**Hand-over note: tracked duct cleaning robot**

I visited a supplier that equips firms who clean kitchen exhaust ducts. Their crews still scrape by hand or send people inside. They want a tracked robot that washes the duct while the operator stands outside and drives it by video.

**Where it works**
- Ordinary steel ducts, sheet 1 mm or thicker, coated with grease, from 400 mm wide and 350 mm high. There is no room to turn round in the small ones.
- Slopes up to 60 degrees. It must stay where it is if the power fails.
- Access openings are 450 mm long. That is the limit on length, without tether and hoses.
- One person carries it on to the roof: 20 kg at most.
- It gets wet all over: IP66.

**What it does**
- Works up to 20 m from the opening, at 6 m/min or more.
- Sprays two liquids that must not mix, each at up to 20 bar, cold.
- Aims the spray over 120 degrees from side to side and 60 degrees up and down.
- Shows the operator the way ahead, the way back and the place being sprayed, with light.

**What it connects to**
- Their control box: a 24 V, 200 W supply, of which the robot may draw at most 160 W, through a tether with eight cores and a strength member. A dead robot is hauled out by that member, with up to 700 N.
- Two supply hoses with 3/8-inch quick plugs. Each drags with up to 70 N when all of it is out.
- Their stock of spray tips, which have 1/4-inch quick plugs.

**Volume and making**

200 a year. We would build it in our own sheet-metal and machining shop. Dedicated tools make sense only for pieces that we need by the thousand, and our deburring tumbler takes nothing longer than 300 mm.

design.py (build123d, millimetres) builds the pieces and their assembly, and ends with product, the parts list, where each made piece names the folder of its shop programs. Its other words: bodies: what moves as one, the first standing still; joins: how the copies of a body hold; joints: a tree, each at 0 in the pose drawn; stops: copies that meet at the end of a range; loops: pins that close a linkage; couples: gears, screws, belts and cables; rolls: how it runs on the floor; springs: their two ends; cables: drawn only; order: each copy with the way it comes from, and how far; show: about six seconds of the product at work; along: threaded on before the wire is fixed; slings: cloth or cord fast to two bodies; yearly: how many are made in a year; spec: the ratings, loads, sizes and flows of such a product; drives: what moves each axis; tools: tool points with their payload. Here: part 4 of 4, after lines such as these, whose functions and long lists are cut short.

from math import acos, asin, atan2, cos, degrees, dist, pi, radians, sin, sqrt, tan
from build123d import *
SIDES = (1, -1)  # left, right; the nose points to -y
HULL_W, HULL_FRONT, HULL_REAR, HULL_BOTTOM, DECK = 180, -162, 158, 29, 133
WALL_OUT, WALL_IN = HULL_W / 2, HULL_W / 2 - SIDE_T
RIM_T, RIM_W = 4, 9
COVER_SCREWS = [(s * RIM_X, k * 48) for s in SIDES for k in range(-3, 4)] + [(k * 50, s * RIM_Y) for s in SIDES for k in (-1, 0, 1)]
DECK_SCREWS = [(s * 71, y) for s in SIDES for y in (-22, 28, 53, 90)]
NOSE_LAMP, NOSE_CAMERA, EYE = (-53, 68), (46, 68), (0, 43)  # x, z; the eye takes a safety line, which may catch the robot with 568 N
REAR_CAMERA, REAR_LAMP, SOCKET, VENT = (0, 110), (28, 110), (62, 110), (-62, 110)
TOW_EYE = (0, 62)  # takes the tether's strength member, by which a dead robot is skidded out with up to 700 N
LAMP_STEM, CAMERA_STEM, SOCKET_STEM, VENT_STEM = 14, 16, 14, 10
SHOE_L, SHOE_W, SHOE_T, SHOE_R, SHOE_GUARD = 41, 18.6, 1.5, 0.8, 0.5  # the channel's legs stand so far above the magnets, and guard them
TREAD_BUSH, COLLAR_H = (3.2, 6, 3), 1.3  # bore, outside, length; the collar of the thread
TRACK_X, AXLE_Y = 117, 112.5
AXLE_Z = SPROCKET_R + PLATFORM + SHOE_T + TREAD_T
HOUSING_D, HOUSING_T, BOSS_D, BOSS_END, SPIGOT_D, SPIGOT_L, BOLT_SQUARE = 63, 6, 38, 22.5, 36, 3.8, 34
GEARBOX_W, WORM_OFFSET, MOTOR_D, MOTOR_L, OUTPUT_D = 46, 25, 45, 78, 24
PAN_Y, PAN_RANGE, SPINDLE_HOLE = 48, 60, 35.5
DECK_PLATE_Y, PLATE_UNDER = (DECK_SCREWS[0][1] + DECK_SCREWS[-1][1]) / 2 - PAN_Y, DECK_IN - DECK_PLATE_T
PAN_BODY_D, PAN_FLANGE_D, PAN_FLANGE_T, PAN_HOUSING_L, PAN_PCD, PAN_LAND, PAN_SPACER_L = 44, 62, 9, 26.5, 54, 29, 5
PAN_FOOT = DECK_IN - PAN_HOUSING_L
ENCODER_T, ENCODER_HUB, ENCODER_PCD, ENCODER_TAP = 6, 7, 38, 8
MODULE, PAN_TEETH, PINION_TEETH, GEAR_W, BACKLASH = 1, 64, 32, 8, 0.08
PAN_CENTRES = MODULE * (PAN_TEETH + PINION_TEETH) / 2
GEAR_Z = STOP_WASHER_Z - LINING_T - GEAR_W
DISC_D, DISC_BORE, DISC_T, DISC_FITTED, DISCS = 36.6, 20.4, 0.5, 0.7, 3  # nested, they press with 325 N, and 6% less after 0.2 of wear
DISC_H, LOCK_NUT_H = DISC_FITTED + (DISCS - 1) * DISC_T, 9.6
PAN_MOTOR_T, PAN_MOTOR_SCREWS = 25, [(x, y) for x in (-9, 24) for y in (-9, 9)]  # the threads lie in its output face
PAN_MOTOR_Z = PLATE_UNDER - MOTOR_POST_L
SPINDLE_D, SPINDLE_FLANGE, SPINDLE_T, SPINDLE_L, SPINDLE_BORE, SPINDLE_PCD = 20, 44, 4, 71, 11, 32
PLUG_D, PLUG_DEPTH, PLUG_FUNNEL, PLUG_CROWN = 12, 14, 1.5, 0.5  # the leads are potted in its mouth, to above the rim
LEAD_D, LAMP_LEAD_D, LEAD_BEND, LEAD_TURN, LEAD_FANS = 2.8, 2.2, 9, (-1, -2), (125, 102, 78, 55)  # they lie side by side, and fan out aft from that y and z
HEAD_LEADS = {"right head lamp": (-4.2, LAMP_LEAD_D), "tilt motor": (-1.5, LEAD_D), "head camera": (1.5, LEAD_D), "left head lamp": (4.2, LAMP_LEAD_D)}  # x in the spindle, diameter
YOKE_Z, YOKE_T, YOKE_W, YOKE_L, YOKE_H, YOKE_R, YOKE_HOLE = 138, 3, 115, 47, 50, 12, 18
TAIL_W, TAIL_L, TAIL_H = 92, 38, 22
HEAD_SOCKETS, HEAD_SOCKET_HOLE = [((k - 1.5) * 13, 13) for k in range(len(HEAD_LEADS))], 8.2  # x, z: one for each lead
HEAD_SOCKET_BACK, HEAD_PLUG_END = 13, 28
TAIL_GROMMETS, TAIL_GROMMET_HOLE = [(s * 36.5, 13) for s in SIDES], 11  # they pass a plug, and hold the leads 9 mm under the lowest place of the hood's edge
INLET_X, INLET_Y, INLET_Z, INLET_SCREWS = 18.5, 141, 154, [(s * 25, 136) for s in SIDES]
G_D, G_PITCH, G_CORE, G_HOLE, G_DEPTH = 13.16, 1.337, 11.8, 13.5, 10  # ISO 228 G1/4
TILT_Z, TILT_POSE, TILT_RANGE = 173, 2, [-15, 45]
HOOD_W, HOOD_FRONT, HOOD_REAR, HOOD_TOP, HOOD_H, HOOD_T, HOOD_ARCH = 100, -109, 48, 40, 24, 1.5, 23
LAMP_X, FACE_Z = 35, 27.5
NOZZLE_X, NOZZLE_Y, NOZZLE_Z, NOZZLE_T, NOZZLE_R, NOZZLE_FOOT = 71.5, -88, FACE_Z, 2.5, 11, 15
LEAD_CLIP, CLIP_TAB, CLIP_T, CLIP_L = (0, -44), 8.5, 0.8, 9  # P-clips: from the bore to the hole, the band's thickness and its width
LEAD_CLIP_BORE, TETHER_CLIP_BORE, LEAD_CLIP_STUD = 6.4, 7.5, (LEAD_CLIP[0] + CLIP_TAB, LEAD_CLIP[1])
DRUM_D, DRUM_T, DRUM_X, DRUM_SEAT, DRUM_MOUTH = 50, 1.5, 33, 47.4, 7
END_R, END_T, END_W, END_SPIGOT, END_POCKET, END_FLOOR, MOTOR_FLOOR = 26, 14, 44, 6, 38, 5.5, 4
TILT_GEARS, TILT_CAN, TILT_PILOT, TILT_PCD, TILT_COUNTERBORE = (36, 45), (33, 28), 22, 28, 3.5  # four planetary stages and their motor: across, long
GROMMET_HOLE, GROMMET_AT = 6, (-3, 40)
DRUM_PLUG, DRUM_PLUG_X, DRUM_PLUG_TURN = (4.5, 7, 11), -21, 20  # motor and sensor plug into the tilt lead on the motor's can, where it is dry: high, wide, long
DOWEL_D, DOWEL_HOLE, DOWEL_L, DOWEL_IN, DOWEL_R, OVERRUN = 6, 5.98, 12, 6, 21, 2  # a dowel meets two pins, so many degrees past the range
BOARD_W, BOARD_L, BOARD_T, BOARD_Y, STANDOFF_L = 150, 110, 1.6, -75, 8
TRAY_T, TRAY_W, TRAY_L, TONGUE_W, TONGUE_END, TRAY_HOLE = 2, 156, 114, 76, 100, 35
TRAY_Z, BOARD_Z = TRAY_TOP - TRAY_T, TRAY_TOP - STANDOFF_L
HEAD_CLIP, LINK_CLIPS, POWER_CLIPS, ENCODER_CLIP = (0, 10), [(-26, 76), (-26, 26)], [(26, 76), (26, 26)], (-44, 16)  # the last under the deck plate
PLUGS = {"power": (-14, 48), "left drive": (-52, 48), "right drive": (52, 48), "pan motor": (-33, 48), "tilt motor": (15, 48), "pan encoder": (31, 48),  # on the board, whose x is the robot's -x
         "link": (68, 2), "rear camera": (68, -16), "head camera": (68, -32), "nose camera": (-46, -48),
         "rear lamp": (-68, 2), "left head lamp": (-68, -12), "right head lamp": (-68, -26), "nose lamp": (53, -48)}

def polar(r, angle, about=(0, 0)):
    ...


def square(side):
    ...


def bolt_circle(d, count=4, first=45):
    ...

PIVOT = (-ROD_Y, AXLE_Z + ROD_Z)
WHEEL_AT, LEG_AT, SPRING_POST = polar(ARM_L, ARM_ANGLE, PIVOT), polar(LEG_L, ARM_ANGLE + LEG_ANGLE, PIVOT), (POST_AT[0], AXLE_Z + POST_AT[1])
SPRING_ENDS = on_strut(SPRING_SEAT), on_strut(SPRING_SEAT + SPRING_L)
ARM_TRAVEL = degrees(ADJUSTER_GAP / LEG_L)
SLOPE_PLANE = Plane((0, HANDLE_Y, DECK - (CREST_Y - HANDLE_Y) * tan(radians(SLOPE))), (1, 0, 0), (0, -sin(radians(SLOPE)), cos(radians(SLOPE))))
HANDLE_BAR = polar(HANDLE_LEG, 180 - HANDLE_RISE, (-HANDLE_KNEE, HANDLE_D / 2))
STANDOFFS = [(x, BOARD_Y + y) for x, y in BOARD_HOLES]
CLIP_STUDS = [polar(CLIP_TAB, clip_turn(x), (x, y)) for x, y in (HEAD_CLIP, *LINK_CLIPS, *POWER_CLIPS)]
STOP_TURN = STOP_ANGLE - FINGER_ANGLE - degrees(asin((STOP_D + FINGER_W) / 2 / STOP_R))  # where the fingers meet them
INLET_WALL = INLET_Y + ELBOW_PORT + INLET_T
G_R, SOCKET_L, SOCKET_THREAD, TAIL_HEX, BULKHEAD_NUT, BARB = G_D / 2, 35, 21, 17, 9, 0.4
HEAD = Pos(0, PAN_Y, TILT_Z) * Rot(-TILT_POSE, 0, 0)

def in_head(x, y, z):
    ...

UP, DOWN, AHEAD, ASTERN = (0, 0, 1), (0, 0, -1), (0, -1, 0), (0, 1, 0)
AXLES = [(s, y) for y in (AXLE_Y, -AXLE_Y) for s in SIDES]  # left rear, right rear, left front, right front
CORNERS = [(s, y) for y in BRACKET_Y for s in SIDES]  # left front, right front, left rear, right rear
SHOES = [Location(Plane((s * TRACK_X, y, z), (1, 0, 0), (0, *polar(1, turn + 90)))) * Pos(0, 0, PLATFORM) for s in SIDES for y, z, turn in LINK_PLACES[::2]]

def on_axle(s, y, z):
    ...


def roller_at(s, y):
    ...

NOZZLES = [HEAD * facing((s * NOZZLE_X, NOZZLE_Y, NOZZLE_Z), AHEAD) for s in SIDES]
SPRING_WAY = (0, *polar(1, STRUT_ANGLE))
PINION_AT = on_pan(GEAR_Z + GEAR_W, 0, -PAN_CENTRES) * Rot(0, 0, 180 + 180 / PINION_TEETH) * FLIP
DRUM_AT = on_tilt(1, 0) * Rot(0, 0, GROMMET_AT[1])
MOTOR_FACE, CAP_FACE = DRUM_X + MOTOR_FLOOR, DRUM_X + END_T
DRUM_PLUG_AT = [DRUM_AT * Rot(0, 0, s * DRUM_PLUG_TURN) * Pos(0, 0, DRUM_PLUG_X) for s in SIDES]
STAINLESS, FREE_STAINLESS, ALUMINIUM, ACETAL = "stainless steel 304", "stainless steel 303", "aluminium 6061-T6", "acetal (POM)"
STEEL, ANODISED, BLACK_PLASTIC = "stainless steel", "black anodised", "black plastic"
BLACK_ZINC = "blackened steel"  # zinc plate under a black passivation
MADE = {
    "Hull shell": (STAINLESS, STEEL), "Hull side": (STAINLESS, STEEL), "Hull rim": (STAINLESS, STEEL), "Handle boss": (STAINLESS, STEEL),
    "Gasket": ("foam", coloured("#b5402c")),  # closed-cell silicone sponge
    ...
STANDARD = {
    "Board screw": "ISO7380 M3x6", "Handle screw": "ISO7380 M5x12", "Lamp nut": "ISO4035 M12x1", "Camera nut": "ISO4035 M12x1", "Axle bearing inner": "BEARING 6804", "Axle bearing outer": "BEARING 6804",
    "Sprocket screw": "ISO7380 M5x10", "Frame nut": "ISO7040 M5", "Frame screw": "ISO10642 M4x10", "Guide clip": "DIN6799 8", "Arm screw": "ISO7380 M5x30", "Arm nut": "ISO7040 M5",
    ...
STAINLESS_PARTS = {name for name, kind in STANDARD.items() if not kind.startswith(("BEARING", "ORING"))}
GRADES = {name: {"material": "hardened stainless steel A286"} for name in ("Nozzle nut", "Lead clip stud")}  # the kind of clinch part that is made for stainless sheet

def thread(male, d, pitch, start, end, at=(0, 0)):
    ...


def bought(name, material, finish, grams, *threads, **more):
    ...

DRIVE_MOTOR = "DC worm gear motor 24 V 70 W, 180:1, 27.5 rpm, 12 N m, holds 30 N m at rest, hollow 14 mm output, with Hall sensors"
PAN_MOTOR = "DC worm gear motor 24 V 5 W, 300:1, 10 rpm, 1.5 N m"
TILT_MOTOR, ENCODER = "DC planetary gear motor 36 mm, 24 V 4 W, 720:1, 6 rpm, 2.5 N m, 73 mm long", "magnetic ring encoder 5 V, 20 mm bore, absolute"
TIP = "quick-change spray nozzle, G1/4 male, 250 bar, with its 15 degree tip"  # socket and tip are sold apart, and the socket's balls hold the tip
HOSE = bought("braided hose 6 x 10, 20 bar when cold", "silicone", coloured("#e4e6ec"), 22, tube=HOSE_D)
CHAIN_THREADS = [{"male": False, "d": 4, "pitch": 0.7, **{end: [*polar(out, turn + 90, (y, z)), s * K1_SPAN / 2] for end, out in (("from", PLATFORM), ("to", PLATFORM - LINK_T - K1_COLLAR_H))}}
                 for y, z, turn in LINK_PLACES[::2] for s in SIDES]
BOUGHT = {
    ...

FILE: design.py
    "Motor key": bought("parallel key DIN 6885 A 5x5x28", STAINLESS, STEEL, 5.3), "Sprocket key": bought("parallel key DIN 6885 AB 5x5x14", STAINLESS, STEEL, 2.7),
    "Sprocket washer": bought("wide washer 5.3 x 20 x 1.2", STAINLESS, STEEL, 2.8), "Arm washer": bought("large washer ISO 7093 M5", STAINLESS, STEEL, 1.5),
    "Drive gearmotor": bought(DRIVE_MOTOR, "aluminium", "grey paint", 1150, *[thread(False, 4, 0.7, s * GEARBOX_W / 2, s * (GEARBOX_W / 2 - 10), at) for s in SIDES for at in square(BOLT_SQUARE)]),
    "Drive output": bought(DRIVE_MOTOR, "steel", "steel", 90),
    "Chain": bought("roller chain ISO 606 08B-1, black zinc flake, 56 links, K1 attachments tapped M4 on the outer links, extended pins", "steel", BLACK_ZINC, 680, *CHAIN_THREADS),
    "Magnet": bought("neodymium magnet N35H 15x15x5, countersunk for M4", "neodymium", "nickel", 7.4),  # one north and one south outward in each shoe
    "Cable seal": bought("polyurethane potting resin", "resin", BLACK_PLASTIC, 2), "Grommet": bought("sealing grommet for a 6 mm hole", "rubber NBR", "black rubber", 0.3),
    **{name: bought("P-clip 6.4 mm", "PA6", BLACK_PLASTIC, 0.4) for name in ("Lead clip", "Tray clip", "Encoder clip")}, "Tether clip": bought("P-clip 7.5 mm", "PA6", BLACK_PLASTIC, 0.5),
    "Tail grommet": bought("split grommet for an 11 mm hole", "rubber NBR", "black rubber", 0.7),
    "Drum plug": bought("keyed in-line plug and socket, 1.25 mm pitch, 1 A, crimped, on a foam pad", "PA6", "white plastic", 0.3),
    "Pan encoder": bought(ENCODER, "PBT-GF30", BLACK_PLASTIC, 14), "Pan encoder rotor": bought(ENCODER, STAINLESS, STEEL, 10),
    "Disc spring": bought("ball bearing disc spring 36.6x20.4x0.5, 1.3 high when free", "spring steel", "blackened steel", 2.8),
    "Tolerance ring": bought("torque-limiting tolerance ring 12x14x10, slips at 3.5 N m", "stainless spring steel 301", STEEL, 0.7),
    "Tilt sensor": bought("magnetic angle sensor 3.3 to 5 V, absolute, potted", "PBT-GF30", BLACK_PLASTIC, 2), "Sensor magnet": bought("diametric magnet 6x3", "neodymium", "nickel", 0.6),
    "Clutch nut": bought("self-locking slotted nut GUK M20x1", "steel", "zinc steel", 27, thread(False, SPINDLE_D, 1, 0, LOCK_NUT_H)),
    "Pan gearmotor": bought(PAN_MOTOR, "zinc", "zinc steel", 165, *[thread(False, 3, 0.5, 0, 8, at) for at in PAN_MOTOR_SCREWS]), "Pan motor shaft": bought(PAN_MOTOR, "steel", "steel", 5),
    "Tilt gearmotor": bought(TILT_MOTOR, "steel", "zinc steel", 290, *[thread(False, 3, 0.5, 0, -7, at) for at in bolt_circle(TILT_PCD)]), "Tilt motor shaft": bought(TILT_MOTOR, "steel", "steel", 10),
    "Brass inlet": bought("quick coupling 3/8 inch, G1/4 male, 250 bar", "brass", "brass", 95, thread(True, G_D, G_PITCH, 0, -11)),
    "Plated inlet": bought("long quick coupling 3/8 inch, G1/4 male, 250 bar", "brass", "chrome", 120, thread(True, G_D, G_PITCH, 0, -11)),
    "Inlet tail": bought("hose tail 6 mm, G1/4 male", "brass", "brass", 35, thread(True, G_D, G_PITCH, 0, -9)),
    "Nozzle tail": bought("hose tail 6 mm, G1/4 female", "brass", "brass", 22, thread(False, G_D, G_PITCH, 0, 12)),
    "Nozzle socket": bought(TIP, "brass", "brass", 80, thread(True, G_D, G_PITCH, 0, -SOCKET_THREAD)),
    "Bulkhead nut": bought("bulkhead nut G1/4", "steel", BLACK_ZINC, 12, thread(False, G_D, G_PITCH, 0, BULKHEAD_NUT)),
    "Spray tip": bought(TIP, STAINLESS, STEEL, 16), "Tip collar": bought(TIP, "PP", "#f9b838 plastic", 4),
    "Left hose": HOSE, "Right hose": HOSE, "Hose clamp": bought("worm-drive hose clamp 8-12", STAINLESS, STEEL, 5),
}
PLANNED_THREADS = {"Shoe channel": [thread(False, 3, 0.5, -COLLAR_H, SHOE_T)]}


def n(name, *numbers):
    """Copies by number; a range stands for its numbers."""
    return [f"{name}-{k}" for number in numbers for k in (number if isinstance(number, range) else [number])]


def lot(name, k, size):
    """The kth lot of so many copies, from 1."""
    return n(name, range((k - 1) * size + 1, k * size + 1))


def put(copies, way=None, travel=20, **more):
    return {"put": copies, **({"from": list(way), "travel": travel} if way else {}), **more}


def sealed(name, k, size):
    """Self-sealing screws with their O-rings."""
    return lot(name, k, size) + lot(f"{name} seal", k, size)


def back(way):
    return tuple(-v for v in way)


def group(name, steps, way=None, travel=20, **more):
    return [{"group": name, "steps": steps}, put(["@" + name], way, travel, **more)]


def z_of(place):
    return tuple(place.z_axis.direction)


HANDS = [(1, 1, "left"), (2, -1, "right")]
AXLE_NAMES = ["left drive", "right drive", "left idler", "right idler"]
ROLLER_NAMES = ["left front roller", "right front roller", "left rear roller", "right rear roller"]
PER_TRACK = len(SHOES) // 2
HEAD_UP, HEAD_AHEAD, GROMMET_WAY = z_of(HEAD), z_of(NOZZLES[0]), tuple(DRUM_AT.x_axis.direction)
X_AXIS, TILT_STOPS = (1, 0, 0), [TILT_RANGE[0] - OVERRUN, TILT_RANGE[1] + OVERRUN]

BODIES = {
    "hull": n("Hull shell", 1),
    **{name: n("Sprocket", k) + n("Sprocket key", k) + n("Sprocket washer", k) + n("Sprocket screw", k) + lot("Axle bearing inner", k, 2)
       + (n("Drive shaft", k) + n("Motor key", k) + n("Drive output", k) if k < 3 else n("Idler shaft", k - 2)) for k, name in enumerate(AXLE_NAMES, 1)},
    **{f"{hand} arm": [f"{name}-{k}" for name in ("Inner sleeve", "Outer sleeve", "Arm washer")] + sum((lot(name, k, 2) for name in ("Tension arm", "Arm pin", "Arm screw", "Arm nut")), []) for k, s, hand in HANDS},
    **{f"{hand} strut": [f"{name}-{k}" for name in ("Spring block", "Adjusting screw", "Spring guide", "Adjusting nut")] for k, s, hand in HANDS},
    **{f"{hand} tension wheel": n("Tension wheel", k) for k, s, hand in HANDS},
    **{name: n("Roller tyre", k) + n("Roller bearing outer", k) for k, name in enumerate(ROLLER_NAMES, 1)},
    "pan wheel": ["Pan wheel-1", *lot("Clutch lining", 1, 2)],
    "pinion": ["Pan pinion-1", "Pinion screw-1", "Pan motor shaft-1"],
    "turret": [f"{name}-1" for name in ("Pan spindle", "Pan spacer", "Cable seal", "Pan encoder rotor", "Stop washer", "Tab washer", "Clutch nut", "Yoke",
                                        "Tilt hub", "Hub O-ring", "Tolerance ring", "Idle hub", "Sensor magnet")]
    + sum((lot(name, 1, 4) for name in ("Head socket", "Head socket nut", "Head plug", "Yoke washer", "Yoke screw")), lot("Disc spring", 1, DISCS) + lot("Cheek screw", 1, 8))
    + sum((lot(name, 1, 2) for name in ("Pan bearing inner", "Tilt stop pin", "Tail grommet")), []),
    "tilt shaft": ["Tilt motor shaft-1", "Slip sleeve-1"],
    "head": [f"{name}-1" for name in ("Hood", "Hood floor", "Motor cap", "End cap", "Tilt dowel", "Drum", "Grommet", "Tilt gearmotor", "Tilt sensor", "Lead clip", "Lead clip stud", "Lead clip nut")]
    + ["Camera-3", "Camera lens-3", "Camera nut-3", "Camera O-ring-3"] + sealed("Tilt motor screw", 1, 4)
    + sum((lot(name, 1, 2) for name in ("Drum O-ring", "Drum plug", "Tilt bush", "Nozzle bracket", "Nozzle socket", "Bulkhead nut", "Nozzle tail", "Spray tip", "Tip collar", "Hose clamp")), [])
    + sum((lot(name, 1, 4) for name in ("Hood screw", "Nozzle screw", "Nozzle nut")), n("Lamp", 2, 3) + n("Lamp lens", 2, 3) + n("Lamp nut", 2, 3) + n("Lamp O-ring", 2, 3)),
}

JOINS = [
    ["Hull rim-1", "Hull shell-1", "weld"], *[[side, other, "weld"] for side in lot("Hull side", 1, 2) for other in ("Hull shell-1", "Hull rim-1")],  # TIG, sealed all round
    *[[boss, "Hull shell-1", "weld"] for boss in ("Handle boss-1", "Handle boss-2", "Tow boss-1", "Tow boss-2")],  # the same
    *[[f"Tow rib-{k + 2 * j}", other, "weld"] for j in (0, 1) for k in (1, 2) for other in ("Hull shell-1", f"Tow boss-{j + 1}", f"Hull side-{k}")], *[[f"Tray lug-{k}", f"Hull side-{k}", "weld"] for k in (1, 2)],
    *[[stud_, f"Hull side-{k}", "weld"] for k in (1, 2) for stud_ in lot("Frame stud", k, 4)], *[[stud_, "Hull shell-1", "weld"] for stud_ in lot("Inlet stud", 1, 2)],  # stud welds
    *[[pin, "Yoke-1", "weld"] for pin in lot("Tilt stop pin", 1, 2)],  # the same
    *[[copy, "Board tray-1", "press"] for copy in lot("Standoff", 1, len(STANDOFFS)) + lot("Tray stud", 1, len(CLIP_STUDS))],  # self-clinching
    *[[copy, "Hood floor-1", "press"] for copy in (*lot("Nozzle nut", 1, 4), "Lead clip stud-1")],  # the same
    *[[f"Tread-{k}", f"Tread bush-{k}", "overmould"] for k in range(1, len(SHOES) + 1)],
    *[[ring_, f"Drive shaft-{k}" if k < 3 else f"Idler shaft-{k - 2}", "press"] for k in range(1, 5) for ring_ in lot("Axle bearing inner", k, 2)],
    *[[f"Axle seal-{k}", f"Bearing housing-{k}", "press"] for k in range(1, 5)],  # the outer rings slide in
    *[[f"Roller bearing outer-{k}", f"Roller tyre-{k}", "press"] for k in range(1, 5)],
    *[[copy, "Pan housing-1", "press"] for copy in ("Pan bearing outer-1", "Pan bearing outer-2", "Pan seal-1")], ["Cable seal-1", "Pan spindle-1", "glue"],
    ["Tolerance ring-1", "Tilt hub-1", "press"], ["Sensor magnet-1", "Idle hub-1", "glue"], ["Tilt sensor-1", "End cap-1", "glue"],
    ["Tilt bush-1", "Motor cap-1", "press"], ["Tilt bush-2", "End cap-1", "press"], ["Tilt dowel-1", "End cap-1", "press"], ["Grommet-1", "Drum-1", "press"],
    *[[f"Tail grommet-{k}", "Yoke-1", "press"] for k in (1, 2)], *[[f"Drum plug-{k}", "Tilt gearmotor-1", "glue"] for k in (1, 2)],
    *[[f"Hose clamp-{k + j}", f"{hand.title()} hose-1", "clamp"] for k, s, hand in HANDS for j in (0, 2)],
    *[[f"Tip collar-{k}", f"Spray tip-{k}", "press"] for k in (1, 2)],  # as sold
    *[[f"{hand.title()} hose-1", f"{name} tail-{k}", "press"] for k, s, hand in HANDS for name in ("Nozzle", "Inlet")],  # pushed over the barbs
    *[[lining_, "Pan wheel-1", "glue"] for lining_ in lot("Clutch lining", 1, 2)],
]


def hinge(name, on, at, axis, **more):
    return {"name": name, "type": "hinge", "on": on, "moves": more.pop("moves", name), "at": list(at), "axis": list(axis), **more}


JOINTS = [
    *[hinge(name, "hull", (s * TRACK_X, y, AXLE_Z), X_AXIS) for name, (s, y) in zip(AXLE_NAMES, AXLES)],
    hinge("pan", "hull", (0, PAN_Y, DECK), UP, moves="pan wheel", range=[-PAN_RANGE, PAN_RANGE]),
    hinge("clutch", "pan wheel", (0, PAN_Y, GEAR_Z), UP, moves="turret", range=[-STOP_TURN, STOP_TURN], holds_by=["Clutch lining-2", "Tab washer-1"]),  # its nut is set to slip at 3 N m
    hinge("tilt clutch", "turret", (0, PAN_Y, TILT_Z), back(X_AXIS), moves="tilt shaft", range=TILT_STOPS, holds_by=["Tolerance ring-1", "Slip sleeve-1"]),  # slips at 3.5 N m; the gears bear 5
    hinge("tilt", "tilt shaft", (0, PAN_Y, TILT_Z), back(X_AXIS), moves="head", range=TILT_RANGE),
    hinge("pinion", "hull", (0, PAN_Y - PAN_CENTRES, GEAR_Z), UP),
    *[hinge(f"{hand} arm", "hull", (s * TRACK_X, *PIVOT), X_AXIS, range=[-ARM_TRAVEL, 0], holds_by="load") for k, s, hand in HANDS],  # the taut chain ends it at 0, and further up as it wears
    *[hinge(f"{hand} strut", f"{hand} arm", (s * TRACK_X, *LEG_AT), X_AXIS) for k, s, hand in HANDS],
    *[hinge(f"{hand} tension wheel", f"{hand} arm", (s * TRACK_X, *WHEEL_AT), X_AXIS) for k, s, hand in HANDS],
    *[hinge(name, "hull", roller_at(s, y).position, UP) for name, (s, y) in zip(ROLLER_NAMES, CORNERS)],
]

# Rails, from the control box's 24 V 200 W supply through the tether socket (8 poles: 24 V, 0 V, stop loop out and back, RS-485 pair, video pair):
#   24 V logic, 0.1 A, fuse F1 -> stop loop, and 5 V (step-down U2: controller, link, sensors)
#   24 V lights, 0.8 A, fuse F3 -> 12 V 1.25 A (step-down U1) -> a resettable fuse for each lamp and each camera, so that a shorted lead puts out only its own
#   24 V motors, relay K1 and fuse F2 -> the bridges; the box's latching stop button, or a cut tether, drops K1. The controller slows the drives to hold this rail to 5 A
# Left and right drive: bridges U5 and U6 of 40 milliohms, which lose about 1 W each at the rated 3.9 A, 30 K over the hull's air; they hold the current to 5.5 A, which is 17 N m, and report it;
#   5 cores with the Hall sensor's, the motor's two of 0.75 mm2. On dry steel a pivot turn takes 6.1 N m, and a turn with both hoses in tow 10.4; skidding out puts up to 17 on the locked worms
# Pan: bridge U7, 0.6 A, 2 cores; its ring encoder: 3 cores to an analogue input
# Tilt: bridge U8, 0.35 A, which is 5 N m, and its angle sensor's pulse-width signal: 5 cores. Both angles are read after the clutches, so nothing is homed on a stop
# The Hall and tilt sensors share cables with motor cores, so their supplies have a resistor and a diode, and their signals a resistor and a clamp
# Lamps: switch Q1, 1 A; cameras: 12 V, selector U9 and drivers U10 and U11, a balanced pair up the tether, whose receiver ignores the drop in the 0 V core; commands: RS-485, U4
# The head's four leads (two lamps, tilt, camera) plug into the sockets on the yoke, whose own leads are potted in the spindle and plug into the board.
# The worms and the tilt gearing hold without power, so there are no brakes.

POWER_D, LINK_D, CORES_D, PLUG_H = 5, 3.5, 1.2, 13


def on_hull(x, y, z, way):
    return ["hull", [x, y, z], way]


def on_turret(x, y, z, way):
    """y is measured from the pan axis."""
    return ["turret", [x, PAN_Y + y, z], way]


def on_head(at, way):
    return ["head", in_head(*at), tuple(Vector(in_head(*way)) - Vector(in_head(0, 0, 0)))]


def in_drum(place, at, way):
    return ["head", tuple((place * Pos(*at)).position), tuple((place * Pos(*way)).position - place.position)]


def cable(d, *through):
    return {"d": d, "finish": "black rubber", "through": list(through)}


def to_plug(name, turn, r):
    """The lead comes along that direction, in degrees, and bends up into its plug."""
    x, y, face = -PLUGS[name][0], BOARD_Y + PLUGS[name][1], BOARD_Z - BOARD_T
    return [on_hull(*polar(-r, turn, (x, y)), face - PLUG_H - r, (*polar(1, turn), 0)), on_hull(x, y, face - PLUG_H, UP), on_hull(x, y, face, UP)]


def swan_neck(x, y, z, r):
    """Aft from a stem, down and a little back, and round under the board's edge."""
    first = (y, z - r)
    bends = [(first, angle, -90) for angle in (90, 0, -30)] + [(polar(2 * r, -30, first), angle, 90) for angle in (210, 270, 360)]
    return [on_hull(x, *polar(r, angle, centre), (0, *polar(1, angle + turn))) for centre, angle, turn in bends]


def through_clips(clips, bore, x, z):
    """Forward under the tray, so far from the middle of each clip."""
    return [on_hull(cx + x, cy + end * CLIP_L / 2, TRAY_Z - CLIP_T - bore / 2 + z, AHEAD) for cx, cy in clips for end in SIDES]


def from_the_rear(clips, bore, x, z, r):
    """Down behind the tray's tongue, and through its clips."""
    way = through_clips(clips, bore, x, z)
    x, y, z = way[0][1]
    return [on_hull(x, TONGUE_END + r, z + r, DOWN), on_hull(x, TONGUE_END, z, AHEAD), *way]


def down_the_spindle(k, in_clip, *onward):
    """From its socket on the yoke, under the drum and through the potting; a bow under the spindle gives for the pan."""
    (x, d), (socket_x, socket_z), y, z = list(HEAD_LEADS.values())[k], HEAD_SOCKETS[k], LEAD_TURN[0], YOKE_Z + LEAD_TURN[1]
    mouth, fan = YOKE_Z - SPINDLE_L, LEAD_FANS[k]
    return cable(d, on_turret(socket_x, TAIL_L - HEAD_SOCKET_BACK, YOKE_Z + socket_z, AHEAD), on_turret(*polar(LEAD_BEND, fan, (x, y)), z + LEAD_BEND, (*polar(-1, fan), 0)), on_turret(x, y, z, DOWN),
                 on_turret(x, y, YOKE_Z - PLUG_DEPTH - 2, DOWN), on_hull(x, PAN_Y + y, mouth, DOWN), on_hull(x, PAN_Y + y - 10, mouth - 10 + in_clip[1], AHEAD),
                 *through_clips([HEAD_CLIP], LEAD_CLIP_BORE, *in_clip), *onward)


def to_head_plug(k):
    """Through a grommet of the yoke's tail, and in a flat loop to its plug; the inner plug's lead passes under the outer's."""
    (x, z), s, inner = HEAD_SOCKETS[k], 1 if k > 1 else -1, k in (1, 2)
    out, z, end = s * TAIL_GROMMETS[0][0], YOKE_Z + z, TAIL_L + HEAD_PLUG_END
    r, level = (TAIL_GROMMETS[0][0] - HEAD_SOCKETS[-1][0]) / 2, z + (-1.2 if inner else 1.5)
    way = [on_turret(out, y, level, ASTERN) for y in (TAIL_L - YOKE_T - 1.5, TAIL_L + 1.5)]
    if inner:
        return [*way, on_turret(out, end, z - 3, ASTERN), on_turret(out - s * r, end + r, z - 3, (-s, 0, 0)), on_turret(x + s * r, end + r, z - 1, (-s, 0, 0.2)), on_turret(x, end, z, AHEAD)]
    return [*way, on_turret(out, end, z + 1, ASTERN), on_turret(out - s * r, end + r, z + 0.5, (-s, 0, 0)), on_turret(x, end, z, AHEAD)]


def under_the_hood(x, stem, in_clip):
    """From the hood's face through the clip on its floor."""
    clip_ = [on_head((LEAD_CLIP[0] + in_clip[0], LEAD_CLIP[1] + end * CLIP_L / 2, HOOD_TOP - HOOD_H + HOOD_T + CLIP_T + LEAD_CLIP_BORE / 2 + in_clip[1]), ASTERN) for end in (-1, 1)]
    return [on_head((x, HOOD_FRONT + stem, FACE_Z), ASTERN), *clip_]


def lamp_lead(s, k):
    """A slanting bow behind the drum gives for the tilt."""
    return cable(LAMP_LEAD_D, *under_the_hood(s * LAMP_X, LAMP_STEM, (s * 1.5, 1.2)), on_head((s * 15.5, 7.5, 32.5), (s, 0.9, -0.2)), on_turret(s * 30, 29, 177, (s * 0.2, 0.2, -1.1)),
                 on_turret(s * 33.5, 26, 158, (s * 0.6, 0.2, -1)), *to_head_plug(k))


def behind_the_drum(s):
    return on_turret(s * 29.5, 25, 157.5, (s * 0.7, -0.2, -0.7))


def from_the_fork(place, s):
    """Two or three cores of the tilt lead, to their plug."""
    return [in_drum(DRUM_AT, (20, s * 0.7, GROMMET_AT[0] - 1), (-0.2, s * 0.4, -1)), in_drum(place, (TILT_CAN[0] / 2 + 2.5, 0, DRUM_PLUG[2] / 2), DOWN)]


def off_the_can(place):
    r = TILT_CAN[0] / 2
    return [in_drum(place, (r + 1.5, 0, -DRUM_PLUG[2] / 2), DOWN), in_drum(place, (r + 1.3, 0, -DRUM_X - 0.7 - DRUM_PLUG_X), DOWN), in_drum(place, (r - 2.5, 0, -DRUM_X - 4.4 - DRUM_PLUG_X), (-1, 0, 0))]

CABLES = [
    cable(POWER_D, on_hull(SOCKET[0], HULL_REAR - SOCKET_STEM, SOCKET[1], AHEAD), on_hull(45, 125, 109.5, (-1, -0.4, -0.2)), *from_the_rear(POWER_CLIPS, TETHER_CLIP_BORE, 1.1, 0, 18),
          on_hull(25, 5, 53, (-0.25, -0.1, -1)), *to_plug("power", -105, 16)),
    cable(LINK_D, on_hull(SOCKET[0], HULL_REAR - SOCKET_STEM, SOCKET[1] + 5, AHEAD), on_hull(48, 130, 118, (-1, 0, 0)), on_hull(-6, 122, 112, (-1, -0.2, -0.3)),
          *from_the_rear(LINK_CLIPS, LEAD_CLIP_BORE, -1.4, 0, 16), on_hull(-40, -22, 45, (-0.1, -1, -0.2)), *to_plug("link", -135, 12)),
    cable(LEAD_D, on_hull(REAR_CAMERA[0], HULL_REAR - CAMERA_STEM, REAR_CAMERA[1], AHEAD), on_hull(-12, 124, 99, (-0.8, -0.6, -0.9)), *from_the_rear(LINK_CLIPS, LEAD_CLIP_BORE, 1.75, 0, 13),
          on_hull(-24, -22, 43, (-0.1, -1, -0.2)), *to_plug("rear camera", -135, 10)),
    cable(LAMP_LEAD_D, on_hull(REAR_LAMP[0], HULL_REAR - LAMP_STEM, REAR_LAMP[1], AHEAD), on_hull(24, 126, 98, (-0.2, -0.7, -0.7)), *from_the_rear(POWER_CLIPS, TETHER_CLIP_BORE, -2.55, 0, 13),
          on_hull(25, -22, 45, (0.2, -1, -0.2)), *to_plug("rear lamp", -45, 9)),
    *[cable(POWER_D, on_hull(s * (WALL_IN - GEARBOX_W / 2), AXLE_Y - GEARBOX_W / 2 - MOTOR_L + 8, AXLE_Z + WORM_OFFSET - MOTOR_D / 2, DOWN), *to_plug(f"{hand} drive", -90 - s * 15, 17)) for k, s, hand in HANDS],
    cable(LEAD_D, on_hull(62, -3, PAN_MOTOR_Z + PAN_MOTOR_T / 2, X_AXIS), on_hull(73, -3, 99, DOWN), on_hull(60, -8, 66, (-0.7, -0.3, -1)), *to_plug("pan motor", -135, 10)),
    cable(LEAD_D, on_hull(*polar(PAN_BODY_D / 2 + 2, 240, (0, PAN_Y)), PAN_FOOT - ENCODER_T / 2, (*polar(1, 240), 0)), on_hull(-24, 17.5, 109, (-1, -0.25, 1)),
          *[on_hull(ENCODER_CLIP[0] + end * CLIP_L / 2, ENCODER_CLIP[1], PLATE_UNDER - CLIP_T - LEAD_CLIP_BORE / 2 - 1.5, (-1, 0, 0)) for end in SIDES],
          on_hull(-61, 1, 104, (0, -0.4, -1)), on_hull(-47, -5, 66, (0.4, -0.2, -1)), *to_plug("pan encoder", -60, 10)),
    cable(LAMP_LEAD_D, on_hull(NOSE_LAMP[0], HULL_FRONT + LAMP_STEM, NOSE_LAMP[1], ASTERN), *[on_hull(NOSE_LAMP[0], -140, z, DOWN) for z in (60, 53)], *to_plug("nose lamp", 90, 8.5)),
    cable(LEAD_D, *swan_neck(NOSE_CAMERA[0], HULL_FRONT + CAMERA_STEM, NOSE_CAMERA[1], 8.6), to_plug("nose camera", 90, 0)[-1]),
    *[cable(CORES_D, *from_the_fork(at, s)) for at, s in zip(DRUM_PLUG_AT, SIDES)],
    cable(CORES_D, *off_the_can(DRUM_PLUG_AT[0]), in_drum(DRUM_PLUG_AT[0], (6, 0, MOTOR_FACE - TILT_GEARS[1] - TILT_CAN[1] - DRUM_PLUG_X), (-1, 0, 0.6))),
    cable(CORES_D, *off_the_can(DRUM_PLUG_AT[1]), in_drum(DRUM_PLUG_AT[1], (6, 0, -DRUM_X - END_FLOOR - DRUM_PLUG_X), (-1, 0, -0.5))),
    lamp_lead(-1, 0),
    cable(LEAD_D, *[in_drum(DRUM_AT, (r, 0, GROMMET_AT[0]), X_AXIS) for r in (20, DRUM_D / 2 + 1.5)], on_head((-12.5, 28.5, 23), (-1, 0.3, -0.2)), behind_the_drum(-1), *to_head_plug(1)),
    cable(LEAD_D, *under_the_hood(0, CAMERA_STEM, (0, -1.6)), on_head((5.5, 4, 31.5), (0.6, 1.2, 0.1)), on_turret(20.5, 29, 177, (0.3, -0.1, -1.6)), behind_the_drum(1), *to_head_plug(2)),
    lamp_lead(1, 3),
    down_the_spindle(0, (-1.4, 1.4), on_hull(0, -36, 44, (0.2, -1, -0.2)), *to_plug("right head lamp", -45, 9)),
    down_the_spindle(1, (-1.4, -1.1), on_hull(-6, -6, 56, (-0.3, -0.2, -1)), *to_plug("tilt motor", -110, 10)),
    down_the_spindle(2, (1.4, -1.1), on_hull(-3, -36, 39, (-0.2, -1, -0.1)), *to_plug("head camera", -135, 10)),
    down_the_spindle(3, (1.4, 1.4), on_hull(6, -36, 44, (0.3, -1, -0.2)), *to_plug("left head lamp", -45, 9)),
]


def panel_part(name, k, way):
    return [*group(f"{name.lower()} {k}", [put([f"{name}-{k}", f"{name} lens-{k}"]), put([f"{name} O-ring-{k}"], back(way))], way, 30), put([f"{name} nut-{k}"], back(way), 26)]


def axle_steps(k, s, y):
    out, inner = (s, 0, 0), (-s, 0, 0)
    keyway = tuple(on_axle(s, y, 0).x_axis.direction)
    rings = [[f"Axle bearing inner-{j}", f"Axle bearing outer-{j}"] for j in (2 * k - 1, 2 * k)]
    shaft = [put([f"Drive shaft-{k}" if k < 3 else f"Idler shaft-{k - 2}"]), put(rings[0], inner, 45), put(rings[1], out, 40)]
    cartridge = [put([f"Bearing housing-{k}"]), *group(f"shaft {k}", shaft, inner, 50), put([f"Axle seal-{k}"], out, 30), put([f"Housing O-ring-{k}"], inner, 40),
                 put([f"Sprocket key-{k}"] + n("Motor key", k) * (k < 3), keyway, 10)]
    if k < 3:  # one hand holds the gearmotor until shaft and spigot have entered it
        steps = [put([f"Drive gearmotor-{k}", f"Drive output-{k}"], path=[[-s * (RIM_W + 0.5), 0, 0], [0, 0, -90]]), *group(f"cartridge {k}", cartridge, out, 45)]
    else:
        steps = [*group(f"cartridge {k}", cartridge, out, 45), put([f"Bearing cap-{k - 2}"], path=[[-s * (RIM_W + 0.5), 0, 0], [0, 0, -90]])]
    return [*steps, put(sealed("Housing screw", k, 4), out, 30)]


def track_steps(k, s, hand):
    """Each part of the running gear goes onto the frame by itself; the chain gets its shoes on the bench, is fed through the inner rail and is closed by its joining link."""
    out, inner = (s, 0, 0), (-s, 0, 0)
    frame = [put([f"Inner plate-{k}"]), put(lot("Spacer rod", k, 4) + [f"Spring post-{k}"], out), put(lot("Frame screw", k, 5), inner), put(lot("Guide clip", k, 2), UP, 14)]
    strut = [put([f"Spring block-{k}"]), put([f"Adjusting screw-{k}"], SPRING_WAY), put([f"Tension spring-{k}"], SPRING_WAY, 50), put([f"Spring guide-{k}"], SPRING_WAY, 50), put([f"Adjusting nut-{k}"], SPRING_WAY)]
    tensioner = [put([f"Tension arm-{2 * k - 1}"]), put([f"Inner sleeve-{k}"], inner), put(lot("Arm pin", k, 2), out), put([f"Tension wheel-{k}"], out), *group(f"{hand} strut", strut, out),
                 *group(f"{hand} outer arm", [put([f"Tension arm-{2 * k}"]), put([f"Outer sleeve-{k}"], out)], out),
                 put([f"Arm washer-{k}"], out), put(lot("Arm screw", k, 2), out, 35), put(lot("Arm nut", k, 2), inner)]
    track = [put([f"Chain-{k}"])]
    for j in range((k - 1) * PER_TRACK + 1, k * PER_TRACK + 1):
        way = z_of(SHOES[j - 1])
        bonded = group(f"tread {j}", [put([f"Tread bush-{j}"]), put([f"Tread-{j}"], way)], way)  # the two come out of the mould as one
        track += [put([f"Shoe channel-{j}"], way), *bonded, put([f"Tread screw-{j}"], way), put(lot("Magnet", j, 2), way), put(lot("Magnet screw", j, 2), way)]
    return [*group(f"{hand} frame", frame, out, 45), put(lot("Frame nut", k, 4), out), put([f"Chain rail-{2 * k - 1}"], out, 35), put([f"Chain guide-{k}"], out, 30),
            *[put([f"{name}-{j}"], out) for j in (k, k + 2) for name in ("Sprocket", "Sprocket washer", "Sprocket screw")], *group(f"{hand} tensioner", tensioner, out, 45),
            *group(f"{hand} track", track, in_place="wound"), put([f"Chain rail-{2 * k}"], out), put([f"Side plate-{k}"], out), put(lot("Plate screw", k, 4), out)]


def roller_steps(k, s, y):
    tyre_ = [put([f"Roller tyre-{k}"]), put([f"Roller bearing inner-{k}", f"Roller bearing outer-{k}"], UP)]
    bracket = f"Roller bracket {'A' if s * y > 0 else 'B'}-{1 if y < 0 else 2}"
    steps = [put([bracket]), put([f"Roller post-{k}"], UP), *group(f"tyre {k}", tyre_, UP), put([f"Roller screw-{k}"], UP), put([f"Roller nut-{k}"], DOWN)]
    return [*group(f"roller {k}", steps, (s, 0, 0), 30), put(lot("Bracket screw", 1 + (y > 0) + 2 * (s < 0), 3), (s, 0, 0))]


PAN_RINGS = [[f"Pan bearing inner-{k}", f"Pan bearing outer-{k}"] for k in (1, 2)]
DECK_UNIT = [put(["Deck plate-1"]), put(lot("Stop post", 1, 2) + lot("Motor post", 1, 3) + lot("Tray post", 1, 2), DOWN, 30), put(lot("Stop screw", 1, 2) + lot("Post screw", 1, 5), UP)]
PAN_UNIT = [
    put(["Pan housing-1"]), put(PAN_RINGS[0], UP), put(["Pan seal-1"], UP), put(["Pan spacer-1"], DOWN), put(PAN_RINGS[1], DOWN),
    put(["Pan encoder-1", "Pan encoder rotor-1"], DOWN), put(lot("Encoder screw", 1, 2), DOWN), put(["Pan O-ring-1"], UP),
]
PAN_MOTOR_UNIT = [
    put(["Pan gearmotor-1", "Pan motor shaft-1"]), put(["Motor plate-1"], DOWN, 25), put(lot("Pan motor screw", 1, 4), DOWN),
    put(["Pan pinion-1"], DOWN), put(["Pinion screw-1"], tuple(PINION_AT.x_axis.direction)),
]
DRUM_UNIT = [
    put(["Motor cap-1"]), put(["Tilt bush-1"], X_AXIS), put(["Tilt gearmotor-1", "Tilt motor shaft-1"], back(X_AXIS), 30), put(sealed("Tilt motor screw", 1, 4), X_AXIS), put(["Drum O-ring-1"], in_place="opened"),
    *[put([f"Drum plug-{k}"], tuple(at.x_axis.direction)) for k, at in enumerate(DRUM_PLUG_AT, 1)],  # the tilt lead passes the grommet with bare contacts, which then click into these
    *group("drum tube", [put(["Drum-1"]), put(["Grommet-1"], GROMMET_WAY)], back(X_AXIS), 75),
    *group("end cap", [put(["End cap-1"]), put(["Tilt bush-2", "Tilt dowel-1"], back(X_AXIS)), put(["Tilt sensor-1"], X_AXIS), put(["Drum O-ring-2"], in_place="opened")], back(X_AXIS)),
    *group("clutch hub", [put(["Tilt hub-1"]), put(["Tolerance ring-1"], back(X_AXIS)), put(["Slip sleeve-1"], back(X_AXIS)), put(["Hub O-ring-1"], in_place="opened")], X_AXIS),
    *group("idle hub", [put(["Idle hub-1"]), put(["Sensor magnet-1"], X_AXIS)], back(X_AXIS)),
]
TURRET_UNIT = [
    put(["Yoke-1"]), put(lot("Tilt stop pin", 1, 2), X_AXIS), put(["Pan spindle-1"], DOWN), put(lot("Yoke washer", 1, 4), UP), put(lot("Yoke screw", 1, 4), UP),
    put(lot("Head socket", 1, 4), ASTERN), put(lot("Head socket nut", 1, 4), AHEAD, 12), put(["Cable seal-1"], in_place="poured"),
]
FLOOR_UNIT = [
    put(["Hood floor-1"]), *[put(lot("Nozzle nut", k, 2), (-s, 0, 0)) for k, s, hand in HANDS], put(["Lead clip stud-1"], back(HEAD_UP)), put(["Lead clip-1"], HEAD_UP), put(["Lead clip nut-1"], HEAD_UP),
]
HOOD_UNIT = [
    put(["Hood-1"]), *panel_part("Camera", 3, HEAD_AHEAD), *panel_part("Lamp", 2, HEAD_AHEAD), *panel_part("Lamp", 3, HEAD_AHEAD), *group("hood floor", FLOOR_UNIT, back(HEAD_UP), 30),
    *[step for k, s, hand in HANDS for step in (put([f"Nozzle bracket-{k}"], (s, 0, 0)), put(lot("Nozzle screw", k, 2), (s, 0, 0)))],
    *[put([f"Nozzle socket-{k}", f"Spray tip-{k}", f"Tip collar-{k}"], HEAD_AHEAD, 30) for k in (1, 2)], put(lot("Bulkhead nut", 1, 2), back(HEAD_AHEAD), 25), put(lot("Nozzle tail", 1, 2), back(HEAD_AHEAD)),
]
TRAY_UNIT = [put(["Board tray-1"]), put(lot("Standoff", 1, len(STANDOFFS)) + lot("Tray stud", 1, len(CLIP_STUDS)), UP)]
COVER_UNIT = [put(["Bottom cover-1"]), put(["Gasket-1"], UP), put(lot("Gasket spacer", 1, len(COVER_SCREWS)), UP)]
ORDER = [
    put(["Hull shell-1"]), put(lot("Handle boss", 1, 2), back(SLOPE_PLANE.z_dir)), put(["Tow boss-1"], AHEAD), put(["Tow boss-2"], ASTERN), put(lot("Tow rib", 1, 2), AHEAD), put(lot("Tow rib", 2, 2), ASTERN), put(lot("Inlet stud", 1, 2), UP),
    *[step for k, s, hand in HANDS for step in group(f"{hand} side", [put([f"Hull side-{k}"]), put(lot("Frame stud", k, 4), (s, 0, 0)), put([f"Tray lug-{k}"], (-s, 0, 0))], (s, 0, 0), 30)],
    put(["Hull rim-1"], DOWN),
    put(["Handle-1"], tuple(SLOPE_PLANE.z_dir)), put(lot("Handle screw", 1, 2), tuple(SLOPE_PLANE.z_dir)),
    put(["Tow eye-2"], AHEAD), *panel_part("Lamp", 1, AHEAD), *panel_part("Camera", 1, AHEAD), *panel_part("Camera", 2, ASTERN), *panel_part("Lamp", 4, ASTERN),
    *group("socket", [put(["Tether socket-1"]), put(["Socket O-ring-1"], AHEAD)], ASTERN), put(["Socket nut-1"], AHEAD),
    *group("vent", [put(["Vent-1"]), put(["Vent O-ring-1"], AHEAD)], ASTERN), put(["Vent nut-1"], AHEAD), put(["Tow eye-1"], ASTERN),
    *group("deck plate", DECK_UNIT, DOWN, 120), put(sealed("Deck screw", 1, len(DECK_SCREWS)), UP), *group("pan bearings", PAN_UNIT, DOWN, 120), put(sealed("Pan housing screw", 1, 4), UP),
    put(["Encoder clip-1"], DOWN, 100), put(["Encoder clip screw-1"], DOWN, 100),
    *[step for k, (s, y) in enumerate(AXLES, 1) for step in axle_steps(k, s, y)],
    *group("turret", TURRET_UNIT, UP, 80), put(["Stop washer-1"], DOWN, 80),
    *group("pan wheel", [put(["Pan wheel-1"]), put(["Clutch lining-1"], UP), put(["Clutch lining-2"], DOWN)], DOWN, 80), *[put([copy], DOWN, 80) for copy in ("Tab washer-1", *lot("Disc spring", 1, DISCS), "Clutch nut-1")],
    *group("pan motor", PAN_MOTOR_UNIT, path=[[0, -2, 0], [0, 0, -110]]), put(lot("Motor plate washer", 1, 3), DOWN, 80), put(lot("Motor plate screw", 1, 3), DOWN, 80),
    *group("tray", TRAY_UNIT, DOWN, 60), put(lot("Tray screw", 1, 4), DOWN, 60), put(["Control board-1"], DOWN, 50), put(lot("Board screw", 1, len(STANDOFFS)), DOWN, 50),
    put(lot("Tray clip", 1, 3) + lot("Tether clip", 1, 2), DOWN, 60), put(lot("Tray clip nut", 1, len(CLIP_STUDS)), DOWN, 60),
    *[step for hand in HANDS for step in track_steps(*hand)],
    *[step for k, (s, y) in enumerate(CORNERS, 1) for step in roller_steps(k, s, y)],
    *group("drum", DRUM_UNIT, UP, 50), *[put(lot("Cheek screw", k, 4), (s, 0, 0)) for k, s, hand in HANDS],
    *group("hood", HOOD_UNIT, HEAD_UP, 40), put(lot("Hood screw", 1, 4), HEAD_UP), put(lot("Tail grommet", 1, 2), ASTERN, 10), put(lot("Head plug", 1, 4), ASTERN, 10),
    put(["Inlet bracket-1"], UP), put(lot("Inlet washer", 1, 2), UP), put(lot("Inlet nut", 1, 2), UP), put(lot("Elbow", 1, 2), UP, 30), put(["Brass inlet-1", "Plated inlet-1"], ASTERN), put(lot("Inlet tail", 1, 2), UP),
    put(lot("Hose clamp", 1, 2), back(HEAD_AHEAD), 12), put(lot("Hose clamp", 2, 2), UP, 15),
    put(["Left hose-1", "Right hose-1"], in_place="threaded"),  # each end is pushed through its clamp onto the tail
    *group("cover", COVER_UNIT, DOWN, 30), put(sealed("Cover screw", 1, len(COVER_SCREWS)), DOWN),
]

product = {
    "name": "Tracked duct cleaning robot",
    "yearly": 200,
    "pieces": {
        **{name: {"folder": name.lower().replace(" ", "_"), "material": material, "finish": finish, **({"threads": PLANNED_THREADS[name]} if name in PLANNED_THREADS else {})} for name, (material, finish) in MADE.items()},
        **{name: {"bought": kind, **({"finish": STEEL} if name in STAINLESS_PARTS else {}), **GRADES.get(name, {})} for name, kind in STANDARD.items()},
        **BOUGHT,
    },
    "bodies": BODIES,
    "joins": JOINS,
    "joints": JOINTS,
    "drives": [
        *[{"joint": f"{hand} drive", "by": [f"Drive gearmotor-{k}", f"Drive output-{k}"], "rated": 12, "peak": 17, "speed": 165} for k, s, hand in HANDS],
        {"joint": "pan", "by": ["Pan gearmotor-1", "Pan motor shaft-1"], "rated": 2.5, "peak": 4, "speed": 30},
        {"joint": "tilt", "by": ["Tilt gearmotor-1", "Tilt motor shaft-1"], "rated": 2.5, "peak": 5, "speed": 36},
    ],
    "tools": [{"on": "Hood-1", "at": in_head(0, NOZZLE_Y - SOCKET_L - 17, NOZZLE_Z), "payload_kg": 0.5}],
    "couples": [
        {"follows": "pinion", "drive": "pan", "ratio": -PAN_TEETH / PINION_TEETH, "between": ["Pan pinion-1", "Pan wheel-1"]},
        *[{"follows": f"{hand} idler", "drive": f"{hand} drive", "between": n("Sprocket", k + 2, k), "belt": f"Chain-{k}"} for k, s, hand in HANDS],
        *[{"follows": f"{hand} tension wheel", "drive": f"{hand} drive", "between": [f"Tension wheel-{k}", f"Sprocket-{k}"], "belt": f"Chain-{k}"} for k, s, hand in HANDS],
    ],
    "loops": [{"between": [f"{hand} strut", "hull"], "type": "slot", "at": [s * TRACK_X, *SPRING_POST], "axis": X_AXIS, "along": SPRING_WAY} for k, s, hand in HANDS],
    "stops": [{"joint": f"{hand} arm", "at": -ARM_TRAVEL, "between": [f"Spring guide-{k}", f"Spring post-{k}"]} for k, s, hand in HANDS]
    + [{"joint": "clutch", "at": s * STOP_TURN, "between": ["Stop washer-1", f"Stop post-{k}"]} for k, s, hand in HANDS]
    + [{"joint": "tilt clutch", "at": at, "between": ["Tilt dowel-1", f"Tilt stop pin-{k}"]} for k, at in enumerate(TILT_STOPS, 1)],
    "springs": [{"copy": f"Tension spring-{k}", "from": ["hull", [s * TRACK_X, *SPRING_ENDS[0]]], "to": [f"{hand} strut", [s * TRACK_X, *SPRING_ENDS[1]]]} for k, s, hand in HANDS],
    "slings": [[f"{hand.title()} hose-1", "hull", "head"] for k, s, hand in HANDS],  # hoses that bend as the head pans and tilts, and never come taut
    "rolls": {"along": AHEAD, "wheels": [[f"{hand} drive", f"Sprocket-{k}"] for k, s, hand in HANDS]},  # the sprockets roll on their tracks, whose treads lie on the floor
    "cables": CABLES,
    "order": ORDER,
    "show": [
        {"light": True, "move": {"roll": 200}, "seconds": 1.5},
        {"move": {"pan": 55, "tilt": 40}, "seconds": 1.2},
        {"move": {"pan": -55}, "seconds": 1.6},
        {"move": {"pan": 0, "tilt": -12}, "seconds": 1},
        {"move": {"tilt": 0, "roll": 0}, "seconds": 1.2},
    ],
    "spec": {
        "grams": 14700, "volts": 24, "watts": 160, "ip": 66,
        # Skidding a dead robot out; catching it on its safety line; the drag of 20 m of each supply hose; carrying the robot by its handle
        "loads": [{"on": "Tow eye-1", "newtons": 700, "way": ASTERN, "at": [TOW_EYE[0], HULL_REAR + 28, TOW_EYE[1]]},
                  {"on": "Tow eye-2", "newtons": 568, "way": AHEAD, "at": [EYE[0], HULL_FRONT - 28, EYE[1]]},
                  *[{"on": f"{name} inlet-1", "newtons": 70, "way": ASTERN, "at": [s * INLET_X, INLET_WALL + 30, INLET_Z + 10]} for name, s in zip(("Brass", "Plated"), SIDES)],
                  {"on": "Handle-1", "newtons": 200, "way": UP, "at": tuple(SLOPE_PLANE.from_local_coords((0, *HANDLE_BAR)))}],
        "flows": [{"of": "water", "bar": 20, "in": [s * INLET_X, INLET_WALL + 10, INLET_Z], "out": in_head(s * NOZZLE_X, NOZZLE_Y - SOCKET_L - 12, NOZZLE_Z), "bore": 3} for s in SIDES],
    },
}
